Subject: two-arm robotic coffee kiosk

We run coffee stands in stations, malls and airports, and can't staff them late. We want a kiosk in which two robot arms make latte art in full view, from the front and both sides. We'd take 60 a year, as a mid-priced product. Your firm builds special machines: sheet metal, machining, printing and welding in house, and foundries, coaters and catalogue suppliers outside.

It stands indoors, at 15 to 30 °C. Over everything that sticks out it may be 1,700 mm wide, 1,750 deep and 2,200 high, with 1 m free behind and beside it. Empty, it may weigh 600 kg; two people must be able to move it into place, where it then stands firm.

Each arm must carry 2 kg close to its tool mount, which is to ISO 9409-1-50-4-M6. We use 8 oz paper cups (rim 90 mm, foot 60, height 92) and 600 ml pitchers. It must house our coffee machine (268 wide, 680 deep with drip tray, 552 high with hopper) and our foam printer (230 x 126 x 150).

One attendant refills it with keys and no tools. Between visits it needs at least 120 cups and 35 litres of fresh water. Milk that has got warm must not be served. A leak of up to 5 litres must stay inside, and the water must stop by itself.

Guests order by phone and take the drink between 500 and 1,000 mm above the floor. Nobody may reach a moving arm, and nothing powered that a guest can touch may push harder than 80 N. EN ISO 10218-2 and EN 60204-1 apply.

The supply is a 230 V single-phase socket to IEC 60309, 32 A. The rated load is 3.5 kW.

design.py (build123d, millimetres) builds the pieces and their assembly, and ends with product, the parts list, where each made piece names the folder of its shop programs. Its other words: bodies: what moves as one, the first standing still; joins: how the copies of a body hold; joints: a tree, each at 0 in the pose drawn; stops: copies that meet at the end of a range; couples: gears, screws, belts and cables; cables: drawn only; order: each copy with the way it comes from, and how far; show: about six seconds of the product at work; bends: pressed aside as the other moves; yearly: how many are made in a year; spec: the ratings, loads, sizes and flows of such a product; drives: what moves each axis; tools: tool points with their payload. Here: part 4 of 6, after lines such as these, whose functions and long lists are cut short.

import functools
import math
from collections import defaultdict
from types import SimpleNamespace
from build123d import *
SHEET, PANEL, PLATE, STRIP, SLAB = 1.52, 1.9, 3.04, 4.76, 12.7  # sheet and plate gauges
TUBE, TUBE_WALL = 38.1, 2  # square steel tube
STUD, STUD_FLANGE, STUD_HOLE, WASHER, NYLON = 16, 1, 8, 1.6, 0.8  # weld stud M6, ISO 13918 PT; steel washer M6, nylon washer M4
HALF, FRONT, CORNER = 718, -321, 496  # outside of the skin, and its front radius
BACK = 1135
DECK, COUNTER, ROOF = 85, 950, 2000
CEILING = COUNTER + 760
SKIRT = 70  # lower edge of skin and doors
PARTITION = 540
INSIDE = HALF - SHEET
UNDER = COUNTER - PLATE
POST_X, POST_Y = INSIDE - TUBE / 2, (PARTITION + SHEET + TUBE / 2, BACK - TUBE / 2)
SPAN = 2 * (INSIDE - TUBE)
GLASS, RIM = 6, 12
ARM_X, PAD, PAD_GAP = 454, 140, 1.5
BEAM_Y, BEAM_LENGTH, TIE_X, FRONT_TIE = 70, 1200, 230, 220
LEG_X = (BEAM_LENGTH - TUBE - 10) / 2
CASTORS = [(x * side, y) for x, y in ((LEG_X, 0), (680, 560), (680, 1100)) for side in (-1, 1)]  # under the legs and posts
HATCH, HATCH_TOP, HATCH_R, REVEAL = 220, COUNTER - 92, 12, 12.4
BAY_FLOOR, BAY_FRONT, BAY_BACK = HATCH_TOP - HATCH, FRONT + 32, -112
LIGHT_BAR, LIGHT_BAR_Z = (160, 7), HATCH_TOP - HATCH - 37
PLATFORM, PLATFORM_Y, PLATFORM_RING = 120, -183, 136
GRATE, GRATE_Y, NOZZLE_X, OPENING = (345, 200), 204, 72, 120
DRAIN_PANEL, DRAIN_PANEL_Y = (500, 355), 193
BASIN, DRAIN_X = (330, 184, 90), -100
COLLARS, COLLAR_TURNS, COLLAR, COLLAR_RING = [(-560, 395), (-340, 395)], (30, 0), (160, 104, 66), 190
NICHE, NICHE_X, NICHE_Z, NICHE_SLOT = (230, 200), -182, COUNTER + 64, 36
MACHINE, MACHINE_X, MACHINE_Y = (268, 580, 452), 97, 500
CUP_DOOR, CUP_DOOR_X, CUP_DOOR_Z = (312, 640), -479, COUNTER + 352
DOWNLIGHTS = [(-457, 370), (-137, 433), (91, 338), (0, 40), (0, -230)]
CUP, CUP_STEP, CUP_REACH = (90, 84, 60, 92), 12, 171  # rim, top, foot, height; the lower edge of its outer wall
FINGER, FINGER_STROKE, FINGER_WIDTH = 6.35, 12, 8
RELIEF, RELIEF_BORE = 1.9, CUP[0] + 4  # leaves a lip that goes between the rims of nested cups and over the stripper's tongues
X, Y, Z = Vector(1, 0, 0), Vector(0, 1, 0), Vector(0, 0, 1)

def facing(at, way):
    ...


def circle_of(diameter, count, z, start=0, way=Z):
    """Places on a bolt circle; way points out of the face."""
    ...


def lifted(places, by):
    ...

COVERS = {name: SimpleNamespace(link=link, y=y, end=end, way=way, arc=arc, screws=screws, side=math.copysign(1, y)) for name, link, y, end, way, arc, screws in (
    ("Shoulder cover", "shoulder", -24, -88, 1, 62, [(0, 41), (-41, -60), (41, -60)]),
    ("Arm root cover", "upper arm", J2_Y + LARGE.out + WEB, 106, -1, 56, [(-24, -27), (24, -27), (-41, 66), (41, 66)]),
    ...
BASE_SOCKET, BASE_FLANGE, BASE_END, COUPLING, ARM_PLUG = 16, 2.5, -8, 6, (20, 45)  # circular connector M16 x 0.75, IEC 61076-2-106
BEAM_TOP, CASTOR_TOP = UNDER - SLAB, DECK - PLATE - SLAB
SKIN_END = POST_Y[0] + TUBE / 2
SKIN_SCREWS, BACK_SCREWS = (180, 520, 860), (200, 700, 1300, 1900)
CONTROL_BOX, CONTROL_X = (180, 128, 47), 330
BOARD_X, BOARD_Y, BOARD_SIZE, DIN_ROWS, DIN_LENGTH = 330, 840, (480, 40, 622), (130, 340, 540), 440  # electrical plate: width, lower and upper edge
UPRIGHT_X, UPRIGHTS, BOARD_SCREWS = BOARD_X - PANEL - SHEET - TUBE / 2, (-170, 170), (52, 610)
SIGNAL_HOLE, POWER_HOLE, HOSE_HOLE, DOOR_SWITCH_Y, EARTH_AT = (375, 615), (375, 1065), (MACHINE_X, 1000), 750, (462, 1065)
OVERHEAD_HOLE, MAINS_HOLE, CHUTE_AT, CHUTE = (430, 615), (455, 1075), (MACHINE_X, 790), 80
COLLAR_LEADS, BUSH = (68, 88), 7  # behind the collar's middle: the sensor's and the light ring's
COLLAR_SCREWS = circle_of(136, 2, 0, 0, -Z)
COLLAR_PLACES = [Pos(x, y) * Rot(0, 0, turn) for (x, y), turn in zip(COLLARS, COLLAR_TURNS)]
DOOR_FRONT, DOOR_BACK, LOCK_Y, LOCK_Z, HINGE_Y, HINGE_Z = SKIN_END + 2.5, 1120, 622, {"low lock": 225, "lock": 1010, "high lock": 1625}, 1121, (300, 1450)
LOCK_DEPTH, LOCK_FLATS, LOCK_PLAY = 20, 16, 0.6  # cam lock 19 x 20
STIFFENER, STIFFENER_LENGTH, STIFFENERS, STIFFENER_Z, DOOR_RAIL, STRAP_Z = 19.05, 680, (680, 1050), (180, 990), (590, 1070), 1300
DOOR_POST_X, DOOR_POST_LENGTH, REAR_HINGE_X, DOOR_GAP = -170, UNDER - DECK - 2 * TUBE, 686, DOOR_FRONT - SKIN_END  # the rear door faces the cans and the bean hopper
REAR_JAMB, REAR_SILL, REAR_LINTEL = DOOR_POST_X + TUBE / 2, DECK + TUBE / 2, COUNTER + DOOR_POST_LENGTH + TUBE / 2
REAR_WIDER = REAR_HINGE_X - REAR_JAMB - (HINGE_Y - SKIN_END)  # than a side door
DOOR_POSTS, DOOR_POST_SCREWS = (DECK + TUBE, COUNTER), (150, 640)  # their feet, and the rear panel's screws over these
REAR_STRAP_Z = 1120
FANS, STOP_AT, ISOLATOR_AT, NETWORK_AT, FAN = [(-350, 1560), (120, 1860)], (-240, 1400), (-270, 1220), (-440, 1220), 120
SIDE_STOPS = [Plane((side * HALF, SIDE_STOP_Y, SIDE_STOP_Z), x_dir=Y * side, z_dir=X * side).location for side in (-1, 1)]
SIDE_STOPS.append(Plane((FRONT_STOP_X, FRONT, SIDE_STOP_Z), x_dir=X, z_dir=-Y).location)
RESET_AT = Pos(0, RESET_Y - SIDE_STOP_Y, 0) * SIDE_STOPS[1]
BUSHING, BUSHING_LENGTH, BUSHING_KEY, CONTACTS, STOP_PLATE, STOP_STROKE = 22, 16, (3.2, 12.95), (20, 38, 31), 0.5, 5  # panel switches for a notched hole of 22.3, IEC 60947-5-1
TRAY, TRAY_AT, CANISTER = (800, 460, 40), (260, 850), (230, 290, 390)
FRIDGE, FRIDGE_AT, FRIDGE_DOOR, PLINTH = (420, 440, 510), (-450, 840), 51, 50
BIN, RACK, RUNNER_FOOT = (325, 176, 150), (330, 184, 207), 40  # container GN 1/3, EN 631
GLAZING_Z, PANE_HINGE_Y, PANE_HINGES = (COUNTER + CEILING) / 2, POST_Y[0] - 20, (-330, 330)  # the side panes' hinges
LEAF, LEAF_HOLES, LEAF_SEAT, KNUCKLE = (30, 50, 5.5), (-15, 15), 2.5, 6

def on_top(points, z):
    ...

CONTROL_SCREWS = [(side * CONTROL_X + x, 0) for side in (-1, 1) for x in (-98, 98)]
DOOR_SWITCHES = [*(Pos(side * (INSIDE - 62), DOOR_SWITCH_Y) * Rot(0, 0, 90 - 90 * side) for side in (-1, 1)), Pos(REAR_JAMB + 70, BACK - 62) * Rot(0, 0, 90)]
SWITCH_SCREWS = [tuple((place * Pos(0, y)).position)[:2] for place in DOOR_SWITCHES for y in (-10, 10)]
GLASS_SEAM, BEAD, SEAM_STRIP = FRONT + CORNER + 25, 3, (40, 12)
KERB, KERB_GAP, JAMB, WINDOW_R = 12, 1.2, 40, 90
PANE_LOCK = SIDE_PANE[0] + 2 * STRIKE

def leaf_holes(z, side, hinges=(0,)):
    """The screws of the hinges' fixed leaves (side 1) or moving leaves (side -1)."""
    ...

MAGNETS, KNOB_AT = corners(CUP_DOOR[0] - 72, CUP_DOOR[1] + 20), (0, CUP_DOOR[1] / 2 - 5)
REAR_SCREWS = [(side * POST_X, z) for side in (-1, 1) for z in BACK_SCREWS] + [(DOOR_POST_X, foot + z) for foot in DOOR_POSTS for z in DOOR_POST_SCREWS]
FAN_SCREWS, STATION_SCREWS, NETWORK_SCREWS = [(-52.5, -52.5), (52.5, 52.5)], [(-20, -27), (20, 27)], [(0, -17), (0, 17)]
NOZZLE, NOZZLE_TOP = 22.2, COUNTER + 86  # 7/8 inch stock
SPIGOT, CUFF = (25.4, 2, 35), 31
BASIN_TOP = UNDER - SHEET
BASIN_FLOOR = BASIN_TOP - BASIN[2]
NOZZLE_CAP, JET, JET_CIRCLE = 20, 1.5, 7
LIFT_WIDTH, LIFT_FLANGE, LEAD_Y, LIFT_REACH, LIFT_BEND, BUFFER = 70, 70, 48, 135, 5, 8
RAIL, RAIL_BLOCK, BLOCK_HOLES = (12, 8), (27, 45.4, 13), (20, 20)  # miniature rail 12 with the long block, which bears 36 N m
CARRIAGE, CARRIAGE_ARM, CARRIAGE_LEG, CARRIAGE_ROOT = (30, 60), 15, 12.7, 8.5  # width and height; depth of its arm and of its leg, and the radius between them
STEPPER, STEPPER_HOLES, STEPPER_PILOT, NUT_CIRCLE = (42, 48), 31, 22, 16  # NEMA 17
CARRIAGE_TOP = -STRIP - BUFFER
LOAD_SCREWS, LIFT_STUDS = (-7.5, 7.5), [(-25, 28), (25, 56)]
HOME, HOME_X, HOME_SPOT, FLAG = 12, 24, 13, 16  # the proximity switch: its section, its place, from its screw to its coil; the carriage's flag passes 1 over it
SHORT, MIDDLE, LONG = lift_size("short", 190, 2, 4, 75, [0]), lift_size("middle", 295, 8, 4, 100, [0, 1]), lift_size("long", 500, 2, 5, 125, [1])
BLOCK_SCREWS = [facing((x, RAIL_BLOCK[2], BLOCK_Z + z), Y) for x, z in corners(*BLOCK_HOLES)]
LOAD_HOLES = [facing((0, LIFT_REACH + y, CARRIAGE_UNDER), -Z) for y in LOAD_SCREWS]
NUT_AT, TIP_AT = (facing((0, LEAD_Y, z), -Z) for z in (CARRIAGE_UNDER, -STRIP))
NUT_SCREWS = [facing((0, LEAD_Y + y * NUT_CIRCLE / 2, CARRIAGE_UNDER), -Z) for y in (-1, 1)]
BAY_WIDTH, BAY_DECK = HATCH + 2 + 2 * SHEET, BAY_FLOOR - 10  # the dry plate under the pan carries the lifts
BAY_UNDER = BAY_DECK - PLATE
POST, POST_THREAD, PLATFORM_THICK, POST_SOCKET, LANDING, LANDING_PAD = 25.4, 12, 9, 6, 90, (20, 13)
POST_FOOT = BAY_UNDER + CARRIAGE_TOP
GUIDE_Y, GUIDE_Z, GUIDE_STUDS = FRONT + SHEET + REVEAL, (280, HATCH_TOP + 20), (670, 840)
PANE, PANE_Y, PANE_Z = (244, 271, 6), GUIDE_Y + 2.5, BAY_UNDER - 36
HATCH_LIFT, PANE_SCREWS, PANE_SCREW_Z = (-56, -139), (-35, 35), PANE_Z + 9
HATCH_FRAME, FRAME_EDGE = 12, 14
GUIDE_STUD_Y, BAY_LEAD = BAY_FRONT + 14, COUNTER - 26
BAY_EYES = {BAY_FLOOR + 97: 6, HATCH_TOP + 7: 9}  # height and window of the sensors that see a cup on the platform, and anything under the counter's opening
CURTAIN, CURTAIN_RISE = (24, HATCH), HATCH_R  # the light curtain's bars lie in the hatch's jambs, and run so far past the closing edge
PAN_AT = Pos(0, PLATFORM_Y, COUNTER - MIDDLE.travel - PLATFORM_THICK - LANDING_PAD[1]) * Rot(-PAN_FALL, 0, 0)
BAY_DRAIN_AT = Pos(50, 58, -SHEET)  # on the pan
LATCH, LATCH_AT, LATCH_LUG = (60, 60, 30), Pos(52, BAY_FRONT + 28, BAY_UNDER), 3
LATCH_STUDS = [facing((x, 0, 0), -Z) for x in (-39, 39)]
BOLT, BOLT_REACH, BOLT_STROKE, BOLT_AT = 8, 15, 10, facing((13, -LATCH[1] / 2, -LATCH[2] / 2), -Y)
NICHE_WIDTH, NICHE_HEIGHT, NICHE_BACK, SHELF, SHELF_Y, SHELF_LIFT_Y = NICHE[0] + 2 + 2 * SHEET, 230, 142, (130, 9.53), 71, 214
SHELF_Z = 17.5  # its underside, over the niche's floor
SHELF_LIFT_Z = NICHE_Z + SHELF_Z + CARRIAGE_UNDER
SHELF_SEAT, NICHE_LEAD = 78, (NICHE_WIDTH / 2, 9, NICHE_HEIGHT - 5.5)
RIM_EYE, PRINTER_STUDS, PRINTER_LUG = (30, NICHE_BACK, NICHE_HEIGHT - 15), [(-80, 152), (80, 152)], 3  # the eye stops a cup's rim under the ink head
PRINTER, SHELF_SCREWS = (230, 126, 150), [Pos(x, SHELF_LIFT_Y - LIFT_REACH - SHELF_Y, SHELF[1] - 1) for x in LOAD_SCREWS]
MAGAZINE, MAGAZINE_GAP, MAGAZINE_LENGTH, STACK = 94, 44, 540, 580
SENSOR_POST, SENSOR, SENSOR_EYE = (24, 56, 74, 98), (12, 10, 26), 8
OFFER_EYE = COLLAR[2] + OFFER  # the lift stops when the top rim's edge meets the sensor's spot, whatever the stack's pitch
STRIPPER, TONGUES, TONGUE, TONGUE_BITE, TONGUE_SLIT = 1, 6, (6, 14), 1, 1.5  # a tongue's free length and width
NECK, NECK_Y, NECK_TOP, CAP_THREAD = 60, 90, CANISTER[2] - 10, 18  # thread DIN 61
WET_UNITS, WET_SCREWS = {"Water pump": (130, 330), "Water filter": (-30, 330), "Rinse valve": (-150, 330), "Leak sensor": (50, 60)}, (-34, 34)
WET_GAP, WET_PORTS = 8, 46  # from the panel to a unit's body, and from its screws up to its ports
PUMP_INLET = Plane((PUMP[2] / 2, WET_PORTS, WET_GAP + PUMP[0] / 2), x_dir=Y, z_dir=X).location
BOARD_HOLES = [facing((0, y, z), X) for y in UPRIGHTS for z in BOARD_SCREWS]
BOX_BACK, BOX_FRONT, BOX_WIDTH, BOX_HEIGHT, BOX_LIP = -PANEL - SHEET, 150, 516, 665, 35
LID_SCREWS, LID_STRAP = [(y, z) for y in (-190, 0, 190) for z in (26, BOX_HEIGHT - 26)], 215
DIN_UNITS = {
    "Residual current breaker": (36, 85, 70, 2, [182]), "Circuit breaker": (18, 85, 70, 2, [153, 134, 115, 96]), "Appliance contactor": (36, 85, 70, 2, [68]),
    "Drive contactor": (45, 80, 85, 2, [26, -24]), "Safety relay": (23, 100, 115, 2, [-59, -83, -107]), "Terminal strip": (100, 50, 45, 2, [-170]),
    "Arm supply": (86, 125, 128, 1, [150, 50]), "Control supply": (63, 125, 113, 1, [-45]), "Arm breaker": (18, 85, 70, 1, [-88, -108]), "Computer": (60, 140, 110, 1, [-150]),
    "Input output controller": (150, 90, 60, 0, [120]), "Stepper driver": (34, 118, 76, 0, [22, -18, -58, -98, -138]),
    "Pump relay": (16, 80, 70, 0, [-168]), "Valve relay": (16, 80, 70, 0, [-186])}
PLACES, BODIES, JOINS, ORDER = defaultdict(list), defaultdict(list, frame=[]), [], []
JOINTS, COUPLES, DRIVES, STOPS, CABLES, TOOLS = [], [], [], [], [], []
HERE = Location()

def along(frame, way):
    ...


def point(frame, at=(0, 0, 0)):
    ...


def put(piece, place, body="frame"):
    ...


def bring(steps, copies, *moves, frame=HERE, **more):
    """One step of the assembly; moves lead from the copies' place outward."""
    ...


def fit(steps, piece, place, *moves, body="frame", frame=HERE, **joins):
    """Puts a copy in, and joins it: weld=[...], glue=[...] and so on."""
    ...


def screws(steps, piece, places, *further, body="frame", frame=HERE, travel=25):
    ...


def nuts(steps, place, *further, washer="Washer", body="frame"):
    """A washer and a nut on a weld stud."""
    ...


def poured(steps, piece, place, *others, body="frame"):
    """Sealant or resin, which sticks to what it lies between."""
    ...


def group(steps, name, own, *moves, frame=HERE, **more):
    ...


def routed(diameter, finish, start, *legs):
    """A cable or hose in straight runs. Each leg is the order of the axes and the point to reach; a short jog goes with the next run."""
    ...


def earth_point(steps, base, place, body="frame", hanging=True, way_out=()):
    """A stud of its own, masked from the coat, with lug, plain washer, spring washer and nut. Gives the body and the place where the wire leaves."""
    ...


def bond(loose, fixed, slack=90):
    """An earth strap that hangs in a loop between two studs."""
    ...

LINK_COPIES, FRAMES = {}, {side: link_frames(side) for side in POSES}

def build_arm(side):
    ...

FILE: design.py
# ---------------------------------------------------------------- a lift
LIFTS = {  # size, place, how far it is run out as drawn, and the way out for fitting it
    "cup lift 2": (LONG, Pos(COLLARS[1][0], COLLARS[1][1] - LIFT_REACH, UNDER - PLATE), LONG.travel, [Y * -110, X * -600]),
    "cup lift 1": (LONG, Pos(COLLARS[0][0], COLLARS[0][1] - LIFT_REACH, UNDER - PLATE), LONG.travel, [Y * -110, X * -400]),
    "delivery lift": (MIDDLE, Pos(LIFT_REACH, PLATFORM_Y, BAY_UNDER) * Rot(0, 0, 90), 0, [Y * -800]),
    "hatch lift": (MIDDLE, Pos(*HATCH_LIFT, BAY_UNDER) * Rot(0, 0, 180), 0, [X * 800]),
    "shelf lift": (SHORT, Pos(NICHE_X, PARTITION + SHEET + SHELF_LIFT_Y, SHELF_LIFT_Z) * Rot(180, 0, 0), 0, [Y * -100, X * -700])}


def build_lift(name):
    lift, frame, run, way_out = LIFTS[name]
    n, own = " " + lift.name, []
    fixed, moving = dict(frame=frame), dict(body=name, frame=frame * Pos(0, 0, -run))
    back = fit(own, "Lift frame" + n, HERE, **fixed)
    bring(own, [put("Lift rail" + n, frame), put("Rail block" + n, moving["frame"], name)], Y * 90, frame=frame)
    screws(own, "Cap screw M3x8", lifted(lift.rail_screws, 3.5), **fixed)
    for place in lift.sensors:
        fit(own, "Home sensor", place, Y * 90, **fixed)
    screws(own, "Cap screw M3x12", lifted(lift.sensors, 8), **fixed)
    fit(own, "Tip bush", TIP_AT, Z * -10, Y * 90, **fixed, press=[back])
    carriage = fit(own, "Carriage", HERE, Y * 90, **moving)
    screws(own, "Cap screw M3x16", lifted(BLOCK_SCREWS, CARRIAGE_LEG), **moving, travel=140)
    nut = put("Lift nut" + n, moving["frame"], name)
    bring(own, [nut], Z * -3, Y * 140, frame=frame)
    screws(own, "Cap screw M3x10", lifted(NUT_SCREWS, 3.5), **moving)
    drive = []
    mount = fit(drive, "Motor block", Pos(0, 0, -lift.length), **fixed)
    motor, screw = put("Lift motor" + n, frame), put("Lift screw" + n, frame, name + " screw")
    bring(drive, [motor, screw], Z * -(lift.length + 10), frame=frame)
    screws(drive, "Cap screw M3x16", lift.motor_screws, **fixed)
    group(own, name + " drive", drive, Z * -(lift.length + 10), frame=frame)
    screws(own, "Cap screw M5x16", lift.bolts, **fixed)  # these and the nut's are tightened with the carriage run up to the motor, which centres the screw
    buffers = [fit(own, "Buffer", place, X * -70, **fixed, glue=[base])
               for place, base in ((Pos(0, 31, -STRIP), back), (facing((0, RAIL_BLOCK[2] + CARRIAGE_LEG / 2, SLAB - lift.length), -Z), mount))]
    group(ORDER, name, own, Z * -(STUD + 1), *way_out, frame=frame)
    for x, y in LIFT_STUDS:
        nuts(ORDER, frame * facing((x, y, -STRIP), -Z), *([X * 1.8 * x, *way_out] if "cup" in name else []))
    way, pivot = along(frame, Z), point(frame, (0, LEAD_Y, 0))
    JOINTS.append({"name": name, "type": "slide", "on": "frame", "moves": name, "at": pivot, "axis": way, "range": [run - lift.travel, run],
                   **({"after": {"hatch bolt": BOLT_STROKE}} if name == "hatch lift" else {})})
    JOINTS.append({"name": name + " screw", "type": "hinge", "on": "frame", "moves": name + " screw", "at": pivot, "axis": way})
    COUPLES.append({"follows": name + " screw", "drive": name, "ratio": -360 / lift.lead, "between": [screw, nut], "unit": True})
    # Hatch and platform can be touched: their drivers are set to 0.7 A, so that the motors stall at 70 N.
    DRIVES.append({"joint": name, "by": [motor, screw], "rated": 150 if lift.lead == 2 else 50, "peak": 250 if lift.lead == 2 else 70, "speed": 10 * lift.lead, "brake": False})
    STOPS.extend({"joint": name, "at": at, "between": [carriage, buffer]} for at, buffer in zip((run, run - lift.travel), buffers))
    return moving


def pane_screws(places, length, **on):
    screws(ORDER, "Nylon washer", places, **on)
    screws(ORDER, f"Button screw M4x{length}", lifted(places, NYLON), **on)


def load_screws(moving, piece, *further):
    screws(ORDER, piece, LOAD_HOLES, *further, **moving, travel=35)


# ---------------------------------------------------------------- the welded cabinet
STAND = Rot(90, 0, 0)  # stands a piece that is drawn flat up, facing the customer
ABOVE, AHEAD, BEHIND = Z * 2100, Y * -1600, Y * 1600
floor = fit(ORDER, "Floor", Pos(0, 0, DECK - PLATE))
for x, y in CASTORS:
    fit(ORDER, "Castor pad", Pos(x, y, CASTOR_TOP), Z * -50, weld=[floor])
posts = {(side, k): fit(ORDER, ("Front post", "Rear post")[k], Pos(side * POST_X, POST_Y[k], DECK) * Rot(0, 0, 90 if k else 90 - 90 * side), ABOVE, weld=[floor])
         for k in (0, 1) for side in (-1, 1)}


def cross_rail(k, z, *others):
    return fit(ORDER, "Cross rail", facing((-SPAN / 2, POST_Y[k], z), X), ABOVE, weld=[posts[-1, k], posts[1, k], *others])


def side_rails(z, *others):
    return [fit(ORDER, "Side rail", facing((side * POST_X, SKIN_END, z), Y), X * side * 100, weld=[posts[side, 0], posts[side, 1], *others]) for side in (-1, 1)]


sills = [cross_rail(k, DECK + TUBE / 2, floor) for k in (0, 1)]
side_rails(DECK + TUBE / 2, floor)
beams = []
for y in (-BEAM_Y, BEAM_Y):
    legs = [fit(ORDER, "Beam leg", Pos(side * LEG_X, y, DECK), ABOVE, weld=[floor]) for side in (-1, 1)]
    beams.append(fit(ORDER, "Arm beam", facing((-BEAM_LENGTH / 2, y, BEAM_TOP - TUBE / 2), X), ABOVE, weld=legs))
arm_plates = {side: fit(ORDER, "Arm plate", frames[0] * Pos(0, 0, BEAM_TOP - COUNTER), ABOVE, weld=beams) for side, frames in FRAMES.items()}
front_ties = [fit(ORDER, "Front tie", facing((side * TIE_X, -BEAM_Y - TUBE / 2, UNDER - TUBE / 2), -Y), ABOVE, weld=beams[:1]) for side in (-1, 1)]
bearers = [cross_rail(k, UNDER - TUBE / 2) for k in (0, 1)] + side_rails(UNDER - TUBE / 2)
ties = [fit(ORDER, "Beam tie", facing((side * TIE_X, BEAM_Y + TUBE / 2, UNDER - TUBE / 2), Y), ABOVE, weld=[beams[1], bearers[0]]) for side in (-1, 1)]
counter = fit(ORDER, "Counter", Pos(0, 0, UNDER), ABOVE, weld=[*bearers, *ties, *arm_plates.values(), *front_ties])
for x, y in COLLARS[::-1]:
    fit(ORDER, "Magazine", Pos(x, y, UNDER - MAGAZINE_LENGTH), X * -600, weld=[counter])
bay = fit(ORDER, "Bay wall", HERE, AHEAD, weld=[counter])
for side in (-1, 1):
    for z in GUIDE_STUDS:
        fit(ORDER, "Weld stud", facing((side * BAY_WIDTH / 2, GUIDE_STUD_Y, z), X * side), X * side * 40, weld=[bay])
sill = fit(ORDER, "Bay sill", Pos(0, BAY_FRONT + PLATE, BAY_DECK) * STAND, AHEAD, weld=[bay])
own = []
bay_pan = fit(own, "Bay pan", PAN_AT)
fit(own, "Bay upstand", PAN_AT, Z * 30, weld=[bay_pan])
fit(own, "Bay spigot", PAN_AT * BAY_DRAIN_AT, Z * -40, weld=[bay_pan])
group(ORDER, "bay pan", own, Z * -40, AHEAD)
JOINS.extend([bay_pan, other, "weld"] for other in (bay, sill))
bay_floor = fit(ORDER, "Bay floor", Pos(0, 0, BAY_UNDER), Z * -40, AHEAD, weld=[bay])
for place in LATCH_STUDS:
    fit(ORDER, "Weld stud", LATCH_AT * place, Z * -40, weld=[bay_floor])
runners = [fit(ORDER, "Bin runner", Pos(*CHUTE_AT, UNDER - RACK[2]) * Rot(0, 0, turn), Z * -60, weld=[counter]) for turn in (0, 180)]
plinth = fit(ORDER, "Fridge stand", Pos(FRIDGE_AT[0] + FRIDGE_DOOR / 2, FRIDGE_AT[1], DECK + PLINTH) * Rot(180, 0, 0), Z * 60, BEHIND, weld=[floor])
partition = fit(ORDER, "Partition", Pos(0, PARTITION + SHEET, COUNTER) * STAND, AHEAD, weld=[counter, posts[-1, 0], posts[1, 0]])
fit(ORDER, "Glazing stop", Pos(0, 0, COUNTER), AHEAD, weld=[counter])
CUP_DOOR_AT = Pos(CUP_DOOR_X, PARTITION + SHEET, CUP_DOOR_Z) * STAND
NICHE_AT = Pos(NICHE_X, PARTITION + SHEET, NICHE_Z)
stand = fit(ORDER, "Niche stand", NICHE_AT, BEHIND, weld=[counter, partition])
niche = fit(ORDER, "Niche wall", NICHE_AT, BEHIND, weld=[stand, partition])
niche_roof = fit(ORDER, "Niche roof", NICHE_AT * Pos(0, 0, NICHE_HEIGHT), BEHIND, weld=[niche, partition])
for place in on_top(PRINTER_STUDS, NICHE_HEIGHT + PANEL):
    fit(ORDER, "Weld stud", place, Z * 40, frame=NICHE_AT, weld=[niche_roof])
pedestal = fit(ORDER, "Lift stand", LIFTS["shelf lift"][1] * Pos(0, LIFT_FLANGE / 2 - 5, 0) * Rot(0, 0, 90), BEHIND, weld=[counter])
for name, (_, frame, _, _) in LIFTS.items():  # stud welded
    base = fit(ORDER, "Stud pad", Pos(0, LIFT_FLANGE / 2, 0), Z * -40, frame=frame, weld=[counter]) if "cup" in name else pedestal if "shelf" in name else bay_floor
    for x, y in LIFT_STUDS:
        fit(ORDER, "Weld stud", facing((x, y, 0), -Z), Z * -40, frame=frame, weld=[base])
POST_STRAPS = [earth_point(ORDER, posts[side, 1], facing((side * POST_X, POST_Y[1] - TUBE / 2, STRAP_Z + 60), -Y)) for side in (-1, 1)]
POST_STRAPS.append(earth_point(ORDER, posts[1, 1], facing((POST_X - TUBE / 2, POST_Y[1] - 6, REAR_STRAP_Z + 60), -X)))
REAR_STRAP = earth_point(ORDER, posts[-1, 1], facing((TUBE / 2 - POST_X, POST_Y[1], STRAP_Z + 250), X))
SKIN_STRAP = earth_point(ORDER, posts[-1, 0], facing((-POST_X, POST_Y[0] - TUBE / 2, SKIN_SCREWS[1]), -Y))
ceiling = fit(ORDER, "Ceiling", Pos(0, 0, CEILING), AHEAD, weld=[partition])
fit(ORDER, "Glazing stop", Pos(0, 0, CEILING - KERB), AHEAD, weld=[ceiling])
cross_rail(0, CEILING + PANEL + TUBE / 2, ceiling)
lintels = side_rails(CEILING)
rear_lintel = cross_rail(1, REAR_LINTEL)
jambs = [fit(ORDER, "Door post", Pos(DOOR_POST_X, POST_Y[1], foot) * Rot(0, 0, 90), BEHIND, weld=ends) for foot, ends in zip(DOOR_POSTS, ([sills[1], bearers[1]], [counter, rear_lintel]))]
rafters = [cross_rail(k, ROOF - PANEL - TUBE / 2) for k in (0, 1)] + side_rails(ROOF - PANEL - TUBE / 2)
uprights = [fit(ORDER, "Upright", Pos(UPRIGHT_X, BOARD_Y + y, COUNTER), ABOVE, weld=[counter]) for y in UPRIGHTS]
rafters.append(fit(ORDER, "Side rail", facing((UPRIGHT_X, SKIN_END, ROOF - PANEL - TUBE / 2), Y), ABOVE, weld=rafters[:2] + uprights))

BOX_AT = Pos(BOARD_X, BOARD_Y, COUNTER)
box = fit(ORDER, "Switch box", BOX_AT, BEHIND, weld=[counter, *uprights])
fit(ORDER, "Switch box end", BOX_AT * Pos(0, -BOX_WIDTH / 2, 0) * STAND, X * 500, weld=[box])
box_end = fit(ORDER, "Switch box end", BOX_AT * Pos(0, BOX_WIDTH / 2 + SHEET, 0) * STAND, BEHIND, weld=[box])
MAIN_EARTH = earth_point(ORDER, box, Pos(*EARTH_AT, COUNTER + SHEET), hanging=False, way_out=(Z * 60, X * 500))
BOX_STRAP = earth_point(ORDER, box_end, BOX_AT * facing((BOX_FRONT - 30, BOX_WIDTH / 2, LID_STRAP), -Y))
roof = fit(ORDER, "Roof", Pos(0, 0, ROOF - PANEL), Z * 50, weld=rafters)
band = fit(ORDER, "Canopy band", Pos(0, 0, CEILING), AHEAD, weld=[roof, ceiling, *lintels])
# A door is laid out as on its side of the cabinet. The rear one is a wider left door, turned to the back; latch places its lock's edge, and hinged the other.
HANDS = {-1: "Left", 1: "Right"}
TO_REAR = Pos(REAR_HINGE_X, BACK + SHEET) * Rot(0, 0, -90) * Pos(HALF, -HINGE_Y)
DOORS = {name: SimpleNamespace(side=side, leaf=leaf, rail=rail, bottom=bottom, hinged=place, latch=place * Pos(0, -wider), jambs=its_jambs, swing=swing, strap_z=strap_z)
         for name, side, leaf, rail, bottom, place, wider, its_jambs, swing, strap_z in (
    ("left", -1, "Service door", "Door rail", SKIRT, HERE, 0, 2 * [posts[-1, 0]], 226, STRAP_Z),
    ("right", 1, "Service door", "Door rail", SKIRT, HERE, 0, 2 * [posts[1, 0]], 226, STRAP_Z),
    ("rear", -1, "Rear door", "Rear door rail", REAR_SILL + DOOR_GAP, TO_REAR, REAR_WIDER, jambs, 202.2, REAR_STRAP_Z))}
for door in DOORS.values():
    side = door.side
    for z in LOCK_Z.values():
        place = Plane((side * (HALF - LOCK_DEPTH - 0.2 + LOCK_PLAY) - PLATE * (side < 0), SKIN_END, z), x_dir=Y, z_dir=X).location
        fit(ORDER, "Lock keeper", place, X * side * 60, frame=door.latch, weld=[door.jambs[z > COUNTER]])
    for z in HINGE_Z:
        fit(ORDER, HANDS[side] + " hinge pin", Pos(side * (HALF + 6), HINGE_Y, z), X * side * 60, frame=door.hinged, weld=[posts[side if door.hinged is HERE else 1, 1]])
screws(ORDER, "Castor", [Pos(x, y, 0) * Rot(0, 0, 180 * (y > PARTITION)) for x, y in CASTORS], travel=-30)

# ---------------------------------------------------------------- lifts, hatch and magazines
moving, BENDS = {name: build_lift(name) for name in LIFTS}, []
for k, place in enumerate(COLLAR_PLACES):
    lift = moving[f"cup lift {k + 1}"]
    lifter = fit(ORDER, "Cup lifter", Pos(0, LIFT_REACH, CARRIAGE_TOP), Z * 600, Y * -900, **lift)
    load_screws(lift, "Cap screw M4x20", X * -600)
    at = Pos(0, 0, COUNTER) * place
    for behind in COLLAR_LEADS:
        fit(ORDER, "Cable bush", at * Pos(0, behind, -PLATE), Z * -10, press=[counter])
    own = []
    collar = fit(own, "Cup collar", HERE, frame=at)
    fit(own, "Cup sensor", Pos(0, SENSOR_POST[1], OFFER_EYE - SENSOR_EYE) * Rot(0, 180, 0), Y * -20, frame=at, glue=[collar])
    stripper = fit(own, "Cup stripper", Pos(0, 0, COLLAR[2] - STRIPPER), Z * 50, frame=at, glue=[collar])
    group(ORDER, f"collar {k + 1}", own, Z * 20, Y * -900)
    screws(ORDER, "Tapping screw 4.2x13", [at * screw for screw in lifted(COLLAR_SCREWS, PLATE)], Y * 90, X * -600, travel=60)
    fit(ORDER, "Collar light", at, Z * 110, Y * -900, glue=[counter])
    stack = fit(ORDER, "Cup stack", Pos(0, LIFT_REACH, CARRIAGE_TOP + STRIP), Z * 640, Y * -900, **lift, rests=[lifter])
    BENDS.append([stripper, stack])
fit(ORDER, "Cable bush", facing((BAY_WIDTH / 2, PLATFORM_Y, BAY_LEAD), -X), X * 10, press=[bay])
fit(ORDER, "Platform light", Pos(0, PLATFORM_Y, COUNTER), Z * 30, Y * -300, glue=[counter])
for place in circle_of(LANDING, 2, 0, 0, -Z):  # the lowered platform lies on these, so that a hand's weight spares the lift
    fit(ORDER, "Landing pad", PAN_AT * place, Z * 20, Y * -300, glue=[bay_pan])
post = fit(ORDER, "Platform post", Pos(0, PLATFORM_Y, POST_FOOT), Z * 350, Y * -300, body="delivery lift")
load_screws(moving["delivery lift"], "Cap screw M4x25")
platform = fit(ORDER, "Platform", Pos(0, PLATFORM_Y, COUNTER), Z * 30, Y * -300, body="delivery lift", glue=[post])
poured(ORDER, "Platform bed", Pos(0, PLATFORM_Y, COUNTER - PLATFORM_THICK), post, platform, body="delivery lift")
for z in BAY_EYES:
    fit(ORDER, "Cup sensor", Pos(0, BAY_BACK, z + SENSOR_EYE), Y * 10, X * 800, glue=[bay])
latch, bolt = put("Hatch lock", LATCH_AT), put("Hatch bolt", LATCH_AT, "hatch bolt")
bring(ORDER, [latch, bolt], Z * -20, Y * -200)
for place in lifted(LATCH_STUDS, LATCH_LUG):
    nuts(ORDER, LATCH_AT * place)
JOINTS.append({"name": "hatch bolt", "type": "slide", "on": "frame", "moves": "hatch bolt", "at": point(LATCH_AT * BOLT_AT), "axis": (0, 1, 0), "range": [0, BOLT_STROKE]})
DRIVES.append({"joint": "hatch bolt", "by": [latch, bolt], "rated": 10, "peak": 10, "speed": 100, "brake": False})
STOPS.extend({"joint": "hatch bolt", "at": at, "between": [bolt, latch]} for at in (0, BOLT_STROKE))
fit(ORDER, "Pane holder", Pos(HATCH_LIFT[0], 0, 0), Y * -200, body="hatch lift")
load_screws(moving["hatch lift"], "Cap screw M4x20")
own = []
pane = fit(own, "Hatch pane", Pos(0, PANE_Y + PANE[2], PANE_Z) * STAND, body="hatch lift")
fit(own, "Soft edge", Pos(0, PANE_Y + PANE[2] / 2, PANE_Z + PANE[1]), Z * 20, body="hatch lift", glue=[pane])
x, _, z = point(LATCH_AT * BOLT_AT)
fit(own, "Switch magnet", Plane((x - 28, PANE_Y + PANE[2], z), x_dir=Z, z_dir=Y).location, Y * 20, body="hatch lift", glue=[pane])
group(ORDER, "hatch", own, Y * -200)
pane_screws([facing((HATCH_LIFT[0] + x, PANE_Y, PANE_SCREW_Z), -Y) for x in PANE_SCREWS], 12, body="hatch lift")
for side in (-1, 1):
    fit(ORDER, "Pane guide", Pos(side * BAY_WIDTH / 2, GUIDE_Y, sum(GUIDE_Z) / 2) * Rot(0, 90 - 90 * side, 0), X * side * 30, Y * -200)
    for z in GUIDE_STUDS:
        nuts(ORDER, facing((side * (BAY_WIDTH / 2 + 2.5), GUIDE_STUD_Y, z), X * side))
at = NICHE_AT * Pos(0, SHELF_Y, SHELF_Z)
fit(ORDER, "Shelf", at, AHEAD, body="shelf lift")
screws(ORDER, "Sunk screw M4x14", SHELF_SCREWS, AHEAD, body="shelf lift", frame=at)
fit(ORDER, "Light bar", Pos(0, NICHE_LEAD[1], NICHE_HEIGHT - 6) * Rot(180, 0, 0), Z * -50, Y * -100, frame=NICHE_AT, glue=[niche_roof])
fit(ORDER, "Cable bush", facing(NICHE_LEAD, -X), X * 10, frame=NICHE_AT, press=[niche])
fit(ORDER, "Cup sensor", Pos(RIM_EYE) * Pos(0, 0, SENSOR_EYE), X * 20, Y * 700, frame=NICHE_AT, glue=[niche])
fit(ORDER, "Foam printer", NICHE_AT * Pos(0, 0, NICHE_HEIGHT + PANEL), Z * 130, Y * 150, X * -700)
for place in on_top(PRINTER_STUDS, NICHE_HEIGHT + PANEL + PRINTER_LUG):
    nuts(ORDER, NICHE_AT * place)
own, on = [], dict(frame=CUP_DOOR_AT)
cup_door = fit(own, "Cup door", HERE, **on)
door_frame = fit(own, "Cup door frame", Pos(0, 0, -PLATE), Z * -30, **on, weld=[cup_door])
fit(own, "Weld stud", facing((*KNOB_AT, -PLATE), -Z), Z * -30, **on, weld=[door_frame])
screws(own, "Knob", [facing((*KNOB_AT, 9 - PLATE - STUD), -Z)], **on)
magnets = [fit(own, "Magnet", Pos(x, y, -3), Z * 20, **on, glue=[door_frame]) for x, y in MAGNETS]
group(ORDER, "cup door", own, Y * 60, Z * 35, X * -600)
JOINS.extend([magnet, partition, "magnet"] for magnet in magnets)

# ---------------------------------------------------------------- water
own, at = [], Pos(0, GRATE_Y, BASIN_FLOOR)
basin = fit(own, "Basin", at)
ends = [fit(own, "Basin end", at * Plane((side * BASIN[0] / 2, 0, 0), x_dir=Y * side, z_dir=X * side).location, X * side * 30, weld=[basin]) for side in (-1, 1)]
rim = fit(own, "Basin rim", Pos(0, GRATE_Y, BASIN_TOP), Z * 30, weld=[basin, *ends])
spigot = fit(own, "Drain spigot", at * Pos(DRAIN_X, 0, 0), Z * -30, weld=[basin])
foot = fit(own, "Nozzle foot", at * Pos(NOZZLE_X, 0, SHEET), Z * 120, weld=[basin])
stem = fit(own, "Nozzle stem", at * Pos(NOZZLE_X, 0, SHEET), Z * 120, weld=[foot, basin])
fit(own, "Nozzle cap", Pos(NOZZLE_X, GRATE_Y, NOZZLE_TOP - NOZZLE_CAP), Z * 20, weld=[stem])
fit(own, "Sealing ring", at * Pos(NOZZLE_X, 0, -1), Z * -20)
screws(own, "Water fitting", [at * Pos(NOZZLE_X, 0, -1)], travel=-20)
cuff = fit(own, "Drain cuff", at * Pos(DRAIN_X, 0, -SPIGOT[2]), Z * -40, press=[spigot])
for z in (8, -17):
    fit(own, "Hose clip", at * Pos(DRAIN_X, 0, z - SPIGOT[2]), Z * -50, clamp=[cuff])
panel = fit(own, "Drain panel", Pos(0, DRAIN_PANEL_Y, UNDER), Z * 120, glue=[rim])
group(ORDER, "sink", own, Z * 170, Y * -800)
JOINS.extend([panel, tie, "rests"] for tie in ties)
poured(ORDER, "Panel seal", Pos(0, DRAIN_PANEL_Y, UNDER), panel, counter)
fit(ORDER, "Grate", Pos(0, GRATE_Y, UNDER), Z * 100, Y * -800, rests=[rim])
own, at = [], Pos(*TRAY_AT, DECK)
tray = fit(own, "Leak tray", at)
for side in (-1, 1):
    fit(own, "Leak tray end", at * Plane((side * TRAY[0] / 2, 0, 0), x_dir=Y * side, z_dir=X * side).location, X * side * 30, weld=[tray])
WET_AT = at * Rot(0, 0, 180) * Pos(0, TRAY[1] / 2 - 10, SHEET)
fit(own, "Wet panel", WET_AT, Z * 60, weld=[tray])
for piece, (x, z) in WET_UNITS.items():
    fit(own, piece, Pos(x, -PLATE, z) * STAND, Y * -60, frame=WET_AT)
    screws(own, "Cap screw M3x6", [facing((x + across, -PLATE - 3, z), -Y) for across in WET_SCREWS], frame=WET_AT)
TEE_AT = PLACES["Water pump"][0] * PUMP_INLET
screws(own, "Suction tee", [TEE_AT])
group(ORDER, "wet bay", own, Z * 50, Y * 700)
JOINS.append([tray, floor, "rests"])
CANISTERS = [(TRAY_AT[0] + x, TRAY_AT[1] + 75) for x in (-250, 0, 250)]  # two of fresh water and one of waste, side by side just inside the rear door
for x, y in CANISTERS:
    fit(ORDER, "Canister", Pos(x, y, DECK + SHEET), Z * 50, Y * 500, rests=[tray])
    screws(ORDER, "Canister cap", [Pos(x, y + NECK_Y, DECK + SHEET + NECK_TOP)], Y * 300)
fit(ORDER, "Refrigerator", Pos(*FRIDGE_AT, DECK + PLINTH), Z * 10, X * -600, rests=[plinth])
fit(ORDER, "Grounds bin", Pos(*CHUTE_AT, UNDER - RACK[2] + SHEET), X * 900, rests=runners)
machine = [put(piece, Pos(MACHINE_X, MACHINE_Y, COUNTER)) for piece in ("Coffee machine", "Machine screen", "Machine grid", "Machine grate", "Machine hopper", "Machine tube", "Machine catch")]
bring(ORDER, machine, Y * 900)
JOINS.append([machine[0], counter, "rests"])
fit(ORDER, "Grommet", facing((*HOSE_HOLE, UNDER), -Z), Z * -20, press=[counter])

# ---------------------------------------------------------------- electrics
own, UNITS = [], defaultdict(list)
fit(own, "Electrical plate", BOX_AT)
for row, z in enumerate(DIN_ROWS):
    at = Plane((BOARD_X, BOARD_Y, COUNTER + z), x_dir=Y, z_dir=X).location
    rail = fit(own, "DIN rail", HERE, Z * 30, frame=at)
    screws(own, "Tapping screw 4.2x9.5", [Pos(x, 0, 1) for x in (10 - DIN_LENGTH / 2, DIN_LENGTH / 2 - 10)], frame=at)
    for piece, (_, _, _, its_row, places) in DIN_UNITS.items():
        for x in places if its_row == row else ():
            fit(own, piece, Pos(x, 0, 0), Z * 30, frame=at, clamp=[rail])
            UNITS[piece].append(SimpleNamespace(at=Vector(point(at, (x, 0, 0))), size=DIN_UNITS[piece][:3], row=row, leads=[0, 0]))
group(ORDER, "electrics", own, X * 165, Y * 700)
screws(ORDER, "Tapping screw 4.2x13", BOARD_HOLES, frame=BOX_AT)
for side in (-1, 1):
    fit(ORDER, "Control box", Pos(side * CONTROL_X, 0, DECK), Z * 20, Y * -600)
for place in DOOR_SWITCHES:
    fit(ORDER, "Door switch", Pos(0, 0, COUNTER), X * 100, frame=place)
screws(ORDER, "Cap screw M3x6", on_top(CONTROL_SCREWS, DECK + 2), AHEAD, travel=60)
screws(ORDER, "Cap screw M3x6", on_top(SWITCH_SCREWS, COUNTER + 3))
for hole, z in ((SIGNAL_HOLE, SHEET), (POWER_HOLE, SHEET), (OVERHEAD_HOLE, BOX_HEIGHT)):
    fit(ORDER, "Grommet", Pos(*hole, COUNTER + z), Z * 40, X * 120, press=[box])
fit(ORDER, "Panel grommet", Pos(*MAINS_HOLE, COUNTER + BOX_HEIGHT), Z * 40, X * 120, press=[box])
at = BOX_AT * Plane((BOX_FRONT, 0, 0), x_dir=Y, z_dir=X).location
own = []
bond(earth_point(own, fit(own, "Switch box lid", at), at * facing((BOX_WIDTH / 2 - 80, LID_STRAP, 0), -Z)), BOX_STRAP, 60)
group(ORDER, "lid", own, X * 25, Y * 700)
screws(ORDER, "Tapping screw 4.2x9.5", on_top(LID_SCREWS, SHEET), frame=at)
for x, y in DOWNLIGHTS:
    light = [put(piece, Pos(x, y, CEILING)) for piece in ("Downlight", "Downlight lens", "Downlight clip")]
    bring(ORDER, light, Z * -60, Y * -1000)
    JOINS.append([light[2], ceiling, "snap"])

# ---------------------------------------------------------------- arms, skins, glazing and doors
fingers = build_arm("left")
fit(ORDER, "Cup", Plane((FINGER / 2 - RELIEF + 3.5 - CUP[3], 0, CUP_REACH), x_dir=Y, z_dir=X).location, X * 100, body="near finger", frame=FRAMES["left"][6], rests=fingers[:1])
build_arm("right")
own = []
lower = fit(own, "Lower skin", HERE)
place = facing((-INSIDE, POST_Y[0] - 110, SKIN_SCREWS[1]), X)
bond(earth_point(own, fit(own, "Stud pad", place, X * 30, weld=[lower]), place * Pos(0, 0, PLATE)), SKIN_STRAP)
at = Pos(0, FRONT + SHEET + HATCH_FRAME, HATCH_TOP - HATCH / 2) * STAND
fit(own, "Hatch frame", at, Y * 30, glue=[lower])
for piece, side in (("Curtain sender", -1), ("Curtain receiver", 1)):
    fit(own, piece, at * Pos(side * (HATCH + CURTAIN[0]) / 2, CURTAIN_RISE, 0), Y * 30, glue=[lower])
fit(own, "Light bar", Pos(0, FRONT + SHEET, LIGHT_BAR_Z) * STAND, Y * 30, glue=[lower])
for name, at in zip(("left stop", "right stop", "front stop"), SIDE_STOPS):
    button = [put("Side stop head", at, name), put("Side stop", at)]
    bring(own, button, Z * 30, frame=at)
    JOINTS.append({"name": name, "type": "slide", "on": "frame", "moves": name, "at": point(at), "axis": along(at, -Z), "range": [0, STOP_STROKE], "holds_by": button})
    STOPS.extend({"joint": name, "at": end, "between": button} for end in (0, STOP_STROKE))
fit(own, "Reset switch", HERE, Z * 30, frame=RESET_AT)
for piece, at in zip(("Side stop", "Side stop", "Side stop", "Reset switch"), (*SIDE_STOPS, RESET_AT)):
    fit(own, piece + " nut", Pos(0, 0, -SHEET), Z * -30, frame=at)
    fit(own, piece + " contacts", HERE, Z * -30, frame=at)
group(ORDER, "front", own, Y * -1000)
screws(ORDER, "Tapping screw 4.2x13", [facing((side * HALF, POST_Y[0], z), X * side) for side in (-1, 1) for z in SKIN_SCREWS])
SIDES = {side: Plane((side * (HALF - GLASS), PANE_HINGE_Y, GLAZING_Z), x_dir=Y, z_dir=X * side).location for side in (-1, 1)}
PANE_SWING = 181.4


def lock_in(steps, body, at, grip):
    lock = fit(steps, "Lock body", HERE, Z * 30, body=body, frame=at)
    fit(steps, "Lock nut", Pos(0, 0, -grip), Z * -30, body=body, frame=at)
    return lock, at


def hang(body, hinge, swing, stop, locks):
    """A door's joints; the cams go into its locks once it hangs."""
    JOINTS.append({"name": body, "type": "hinge", "on": "frame", "moves": body, **hinge, "range": [0, swing], "after": dict.fromkeys(locks, 90), "holds_by": "hand"})
    STOPS.append({"joint": body, "at": swing, "between": stop})
    for name, (lock, at) in locks.items():
        cam, inward = put("Lock cam", at, name), Vector(along(at, -Z))
        round_post = [X * -150, Y * 150] if "rear" in name else []
        bring(ORDER, [cam], *([inward * 28, Z * 460, inward * 30] if "low" in name else [inward * 50]), *round_post)
        JOINTS.append({"name": name, "type": "hinge", "on": body, "moves": name, "at": point(at), "axis": tuple(abs(v) for v in inward), "range": [0, 90], "holds_by": [cam, lock]})


leaves = {}
for (name, door), switch, post_strap in zip(DOORS.items(), DOOR_SWITCHES, POST_STRAPS):
    own, body, side = [], name + " door", door.side
    latch, hinged = dict(body=body, frame=door.latch), dict(body=body, frame=door.hinged)
    leaf = leaves[name] = fit(own, door.leaf, Plane((side * (HALF - SHEET / 2), DOOR_FRONT, door.bottom), x_dir=Y, z_dir=X).location, **latch)
    for y, edge in zip(STIFFENERS, (latch, hinged)):
        for z in STIFFENER_Z:
            stiffener = fit(own, "Door stiffener", Pos(side * (INSIDE - STIFFENER / 2), y, z), X * side * -30, **edge, weld=[leaf])
    for z in (STIFFENER_Z[0] - STIFFENER / 2, STIFFENER_Z[1] + STIFFENER_LENGTH + STIFFENER / 2):
        fit(own, door.rail, facing((side * (INSIDE - STIFFENER / 2), DOOR_RAIL[0], z), Y), X * side * -30, **latch, weld=[leaf])
    for z in HINGE_Z:
        fit(own, HANDS[side] + " hinge socket", Pos(side * (HALF + 6), HINGE_Y, z), X * side * 30, **hinged, weld=[leaf])
    locks = {f"{name} {lock}": lock_in(own, body, door.latch * Plane((side * HALF, LOCK_Y, z), x_dir=-Y, z_dir=X * side).location, SHEET) for lock, z in LOCK_Z.items()}
    fit(own, "Switch magnet", Pos(62, 0, COUNTER + 15) * Rot(0, -90, 0), X * -30, body=body, frame=switch, glue=[leaf])
    bond(earth_point(own, stiffener, door.hinged * facing((side * (INSIDE - STIFFENER), STIFFENERS[1], door.strap_z), X * -side), body), post_strap)
    hinge = {"at": point(door.hinged, (side * (HALF + 6), HINGE_Y, 0)), "axis": (0, 0, side)}
    group(ORDER, body, own, Z * 24, X * side * 100, frame=door.hinged, turn={**hinge, "angle": 90})
    hang(body, hinge, door.swing, [leaf, "Rear panel-1"], locks)
own, at = [], Pos(0, BACK + SHEET, 0) * STAND
rear = fit(own, "Rear panel", at)
place = facing((-600, BACK, STRAP_Z + 250), -Y)
bond(earth_point(own, fit(own, "Stud pad", place, Y * -30, weld=[rear]), place * Pos(0, 0, PLATE)), REAR_STRAP)
for x, y in FANS:
    fit(own, "Fan", Pos(x, y, SHEET), Z * 30, frame=at)
    screws(own, "Fan screw", [facing((x + a, y + b, 0), -Z) for a, b in FAN_SCREWS], frame=at)
for (x, y), pieces in ((STOP_AT, ("Stop station", "Stop button")), (ISOLATOR_AT, ("Isolator", "Isolator handle", "Isolator gland"))):
    fit(own, "Panel grommet", Pos(x, y, SHEET), Z * 20, frame=at, press=[rear])
    bring(own, [put(piece, at * Pos(x, y, 0) * Rot(0, 180, 0)) for piece in pieces], Y * 30)
    screws(own, "Tapping screw 4.2x9.5", [facing((x + a, y + b, -2.5), -Z) for a, b in STATION_SCREWS], frame=at, travel=70)
socket = at * Pos(*NETWORK_AT, 0) * Rot(0, 180, 0)
fit(own, "Network socket", socket, Y * 50)
screws(own, "Tapping screw 4.2x9.5", on_top(NETWORK_SCREWS, 2.5), frame=socket)
group(ORDER, "rear", own, Y * 100)
screws(ORDER, "Tapping screw 4.2x13", [facing((x, BACK + SHEET, z), Y) for x, z in REAR_SCREWS])
for name, side in (("left", -1), ("right", 1)):
    own, body, at = [], name + " pane", SIDES[side]
    fit(own, "Pane batten", Pos(0, 0, -STRIP), body=body, frame=at)
    fit(own, "Side pane", HERE, Z * 30, body=body, frame=at)
    for piece, z in zip(("Pane hinge", "Safety hinge"), PANE_HINGES):
        place = at * Pos(0, side * z, GLASS)
        bring(own, [put(piece, place), put(piece + " leaf", place, body)], X * side * 30)
    screws(own, "Button screw M4x16", leaf_holes(GLASS + LEAF_SEAT, -1, PANE_HINGES), body=body, frame=at)
    fit(own, "Lock washer", Pos(PANE_LOCK, 0, GLASS), Z * 20, body=body, frame=at)
    lock = lock_in(own, body, at * Pos(PANE_LOCK, 0, GLASS + WASHER) * Rot(0, 0, 180), GLASS + WASHER)
    fit(ORDER, "Cable bush", facing((side * (INSIDE - TUBE), POST_Y[0], GLAZING_Z + PANE_HINGES[1]), X * side), X * side * -10, press=[posts[side, 0]])
    group(ORDER, body, own, X * side * 60)
    screws(ORDER, "Tapping screw 4.2x9.5", leaf_holes(GLASS + LEAF_SEAT, 1, PANE_HINGES), frame=at)
    hang(body, {"at": point(at, (0, 0, GLASS + KNUCKLE)), "axis": (0, 0, side)}, PANE_SWING, [lock[0], leaves[name]], {body + " lock": lock})
beads = [put("Glazing bead", Pos(0, 0, z)) for z in (COUNTER, CEILING - BEAD)]
bring(ORDER, beads[:1], in_place="poured")
own = []
pane = fit(own, "Front pane", Pos(0, 0, COUNTER + BEAD))
for at in SIDES.values():
    fit(own, "Seam strip", Pos(GLASS_SEAM - PANE_HINGE_Y, 0, -SEAM_STRIP[1]), Z * -30, frame=at, glue=[pane])
group(ORDER, "glazing", own, Y * -700)
bring(ORDER, beads[1:], in_place="poured")
JOINS.extend([bead, other, "glue"] for bead, plate in zip(beads, (counter, ceiling)) for other in (plate, pane))
for z, sheet in ((COUNTER, lower), (CEILING, band)):
    fit(ORDER, "Rim", Pos(0, 0, z - RIM / 2), Y * -1000, glue=[sheet])

# ---------------------------------------------------------------- wiring and plumbing
# Cables leave a unit's top or bottom, run along the channel between two rails to a trunk, and from there through the counter or overhead.
CHANNELS = [COUNTER + z for z in (42, 235, 440, 625)]
SLOTS = sorted(((x, y) for x in range(-3, 4) for y in range(-3, 4)), key=lambda slot: math.hypot(*slot))
TRUNKS = {name: SimpleNamespace(at=at, pitch=pitch, below=below, used=0) for name, at, pitch, below in (
    ("signal", SIGNAL_HOLE, 6, 840), ("power", POWER_HOLE, 12, 700), ("overhead", OVERHEAD_HOLE, 7, 0), ("links", (OVERHEAD_HOLE[0] + 30, OVERHEAD_HOLE[1]), 5, 0))}
OVERHEAD = [iter(range(CEILING + z, ROOF, 6)) for z in (-70, 80)]  # levels before and behind the switch box's middle; the latter pass over the rear door's opening
REAR_LANE = PARTITION - 25
TOP, BOTTOM = 1, 0
LOCK_RELAY, CURTAIN_RELAY = 1, 2  # the safety relays after that of the stop buttons and the doors
MAINS, EARTH, ARMS, LOW, MOTOR, SENSE, DATA = ((8, "black rubber"), (4, "#9ab820 plastic"), (7, "orange plastic"), (4, "dark blue plastic"),
                                              (5, "dark grey plastic"), (4, "grey plastic"), (5, "green plastic"))


def terminal(piece, side, copy=0):
    """The next free terminal on that side of a unit, and its place in the channel."""
    unit = UNITS[piece][copy]
    width, height, depth = unit.size
    across = max(width // 9, 1)
    layer, k = divmod(unit.leads[side], across)
    unit.leads[side] += 1
    at = unit.at + Vector(min(0.7 * depth - 6, 43) - 9 * layer, (k - (across - 1) / 2) * 9, (side - 0.5) * height)
    return at, Vector(at.X, at.Y, CHANNELS[unit.row + side] + 5 * (k % 3 - 1))


def slot(name):
    trunk = TRUNKS[name]
    x, y = SLOTS[trunk.used]
    trunk.used += 1
    return Vector(trunk.at[0] + x * trunk.pitch, trunk.at[1] + y * trunk.pitch, trunk.below - trunk.used * trunk.pitch)


def downward(kind, source, trunk, lane, drop, end, last="zyx"):
    """Through the counter to its own level, along y to a lane, along x to where it drops, and on to its end."""
    (start, channel), at = source, slot(trunk)
    routed(*kind, start, "z", channel, "xyz", at, "yx", (drop, lane, 0), last, end)


def overhead(kind, source, lane, drop, end, last="zyx", level=None):
    (start, channel), at = source, slot("overhead")
    routed(*kind, start, "z", channel, "xyz", (at.X, at.Y, level or next(OVERHEAD[lane > BOARD_Y])), "yx", (drop, lane, 0), last, end)


def link(kind, source, load, trunk="links"):
    (start, channel), (end, its_channel) = source, load
    if abs(channel.Z - its_channel.Z) > 20:
        routed(*kind, start, "z", channel, "xy", slot(trunk), "zyx", its_channel, "z", end)
    else:
        routed(*kind, start, "z", channel, "y", end, "xz", end)


def output(side=BOTTOM):
    return terminal("Input output controller", side)


def strip(side):
    return terminal("Terminal strip", side)


LIFT_LANES = {"cup lift 2": (REAR_LANE, COLLARS[1][0] + 80), "cup lift 1": (REAR_LANE, COLLARS[0][0] + 80), "delivery lift": (-90, 210), "hatch lift": (-55, -170),
              "shelf lift": (PARTITION + 190, NICHE_X + 90)}

for k, (name, (lift, frame, _, _)) in enumerate(LIFTS.items()):
    lane, drop = LIFT_LANES[name]
    leads = [(MOTOR, terminal("Stepper driver", BOTTOM, k), point(frame, (STEPPER[0] / 2, LEAD_Y, -lift.length - STEPPER[1] / 2)))]
    leads += [(SENSE, output(), point(frame * sensor, (HOME / 2, -4, HOME / 2))) for sensor in lift.sensors]
    for (kind, source, end), shift in zip(leads, (0, 8, 16)):
        if name == "shelf lift":
            overhead(kind, source, end[1], drop + shift, end)
        else:
            downward(kind, source, "signal", lane + shift, drop + shift, end, "zxy" if name == "delivery lift" else "zyx")
for place in COLLAR_PLACES:
    for behind, z in zip(COLLAR_LEADS, (OFFER_EYE + 14, 0)):
        x, y, _ = point(place, (0, behind, 0))
        downward(SENSE, output(), "signal", y, x, (x, y, COUNTER + z))
end = point(NICHE_AT, (LIGHT_BAR[0] / 2 + 7, *NICHE_LEAD[1:]))
overhead(SENSE, output(), end[1], NICHE_X + NICHE_WIDTH / 2 + 16, end)
end = Vector(point(NICHE_AT, RIM_EYE)) + Vector(SENSOR[0] / 2, SENSOR[1] / 2, -5)
overhead(SENSE, output(), end.Y + 12, end.X + 17, end)
at = slot("signal")
start, channel = output()
routed(*SENSE, start, "z", channel, "xyz", at, "yx", (BAY_WIDTH / 2 + 50, PLATFORM_Y, 0), "zx", (PLATFORM / 2 + 5, 0, BAY_LEAD), "z", (0, 0, COUNTER - 9))
downward(SENSE, output(), "signal", -255, 175, (LIGHT_BAR[0] / 2 + 7, FRONT + SHEET + 3, LIGHT_BAR_Z))
for source, y, drop in ((terminal("Safety relay", BOTTOM, LOCK_RELAY), 23, 190), (output(), 14, 198)):  # the lock's contacts, and its solenoid
    end = point(LATCH_AT, (LATCH[0] / 2, y, 6 - LATCH[2]))
    downward(SENSE, source, "signal", end[1], drop, end)
for z, lane in zip(BAY_EYES, (-62, -78)):
    downward(SENSE, output(), "signal", lane, 0, (0, BAY_BACK + SENSOR[1], z))
for side in (-1, 1):
    x = side * (HATCH / 2 + CURTAIN[0] - 4)
    downward(SENSE, terminal("Safety relay", BOTTOM, CURTAIN_RELAY), "signal", -70, x, (x, FRONT + SHEET + HATCH_FRAME, HATCH_TOP - HATCH / 2 + 30))
WET = {piece: Vector(point(WET_AT, (x, -PLATE - WET_GAP - d / 2, z + WET_PORTS))) for (piece, (x, z)), d in zip(WET_UNITS.items(), (52, 58, 32))}  # the middle of each head
CAPS = [Vector(point(place, (0, 0, 5))) for place in PLACES["Canister cap"]]
for cap in CAPS[::2]:  # fresh water low, waste full
    downward(SENSE, output(), "signal", cap.Y + 15, cap.X - 22, cap + Vector(-22, 15, 0))
for piece, source in (("Water pump", terminal("Pump relay", BOTTOM)), ("Rinse valve", terminal("Valve relay", BOTTOM))):
    downward(LOW, source, "signal", WET[piece].Y, WET[piece].X, WET[piece] + Z * 16)
FRIDGE_TOP = DECK + PLINTH + FRIDGE[2]
downward(MAINS, terminal("Circuit breaker", BOTTOM, 1), "power", 900, -300, (-300, 900, FRIDGE_TOP))
for k, side in enumerate((-1, 1)):
    for kind, source, trunk, x in ((ARMS, terminal("Drive contactor", BOTTOM, 1), "power", -60), (DATA, terminal("Computer", BOTTOM), "signal", -20),
                                   (SENSE, terminal("Safety relay", BOTTOM), "signal", 20), (SENSE, terminal("Safety relay", BOTTOM, LOCK_RELAY), "signal", 35)):
        downward(kind, source, trunk, 30, side * (CONTROL_X + x), (side * (CONTROL_X + x), 30, DECK + CONTROL_BOX[2]))
    routed(8, "black plastic", (side * ARM_X, 0, COUNTER + BASE_END + COUPLING - ARM_PLUG[1]), "z", (0, 0, 300), "xz", (side * (CONTROL_X + 60), 0, DECK + CONTROL_BOX[2]))
    overhead(SENSE, terminal("Safety relay", TOP), DOOR_SWITCH_Y, side * (INSIDE - 90), (side * (INSIDE - 52), DOOR_SWITCH_Y, COUNTER + 16))
    link(MAINS, terminal("Circuit breaker", BOTTOM, 2), terminal("Arm supply", TOP, k))
    link(ARMS, terminal("Arm supply", BOTTOM, k), terminal("Arm breaker", BOTTOM, k))
    link(ARMS, terminal("Arm breaker", TOP, k), terminal("Drive contactor", BOTTOM, 0))
    link(ARMS, terminal("Drive contactor", TOP, 0), terminal("Drive contactor", TOP, 1))
x, y, _ = point(DOOR_SWITCHES[2], (10, 0, 0))
overhead(SENSE, terminal("Safety relay", TOP), y - 38, x, (x, y, COUNTER + 16))
overhead(SENSE, terminal("Safety relay", TOP), BACK - 45, STOP_AT[0], (STOP_AT[0], BACK + SHEET + 2.5, STOP_AT[1]))
left, right, front, reset = (Vector(point(place, (0, 0, -BUSHING_LENGTH - CONTACTS[2]))) for place in (*SIDE_STOPS, RESET_AT))
for end in (right - Z * 10, reset):
    downward(SENSE, terminal("Safety relay", BOTTOM), "signal", end.Y, end.X - 40, end, "zx")
routed(*SENSE, right + Z * 10, "xy", (right.X - 30, REAR_LANE - 15, 0), "xy", left + X * 30, "x", left)  # the side stops and the front one lie in series
routed(*SENSE, left - Z * 10, "xy", (left.X + 30, -30, 0), "xy", front)  # between the beam's legs
for kind, source, x in ((DATA, terminal("Computer", TOP), 0), (LOW, strip(TOP), 30)):
    overhead(kind, source, PARTITION + 100, NICHE_X + x, (NICHE_X + x, PARTITION + 100, NICHE_Z + NICHE_HEIGHT + PANEL + PRINTER[2]))
for kind, source, y in ((MAINS, terminal("Appliance contactor", TOP), 1040), (DATA, terminal("Computer", TOP), 1060)):
    overhead(kind, source, y, MACHINE_X + 118, (MACHINE_X + 118, y, COUNTER + MACHINE[2] - 10))
for x, z in FANS:
    overhead(SENSE, strip(TOP), BACK - 70, x - 54, (x - 54, BACK - 25, z + 36))
overhead(DATA, terminal("Computer", TOP), BACK - 80, NETWORK_AT[0], (NETWORK_AT[0], BACK + SHEET - 30, NETWORK_AT[1]))
for side in (-1, 1):
    overhead(SENSE, terminal("Safety relay", TOP), SKIN_END + 40, side * (INSIDE - 80), (side * (INSIDE - 4), POST_Y[0], GLAZING_Z + PANE_HINGES[1]))
LAMPS = [Vector(x, y, CEILING + 45) for x, y in DOWNLIGHTS]
overhead(LOW, strip(TOP), LAMPS[0].Y, LAMPS[0].X - 10, LAMPS[0] - X * 10, level=CEILING + 100)
for a, b in zip(LAMPS, LAMPS[1:]):
    routed(*LOW, a + X * 10, "z", a + Z * 35, "yxz", b - X * 10)
for k in (3, 2, 1, 0):
    for core in ("brown plastic", "light blue plastic"):
        link((4, core), terminal("Residual current breaker", TOP), terminal("Circuit breaker", TOP, k))
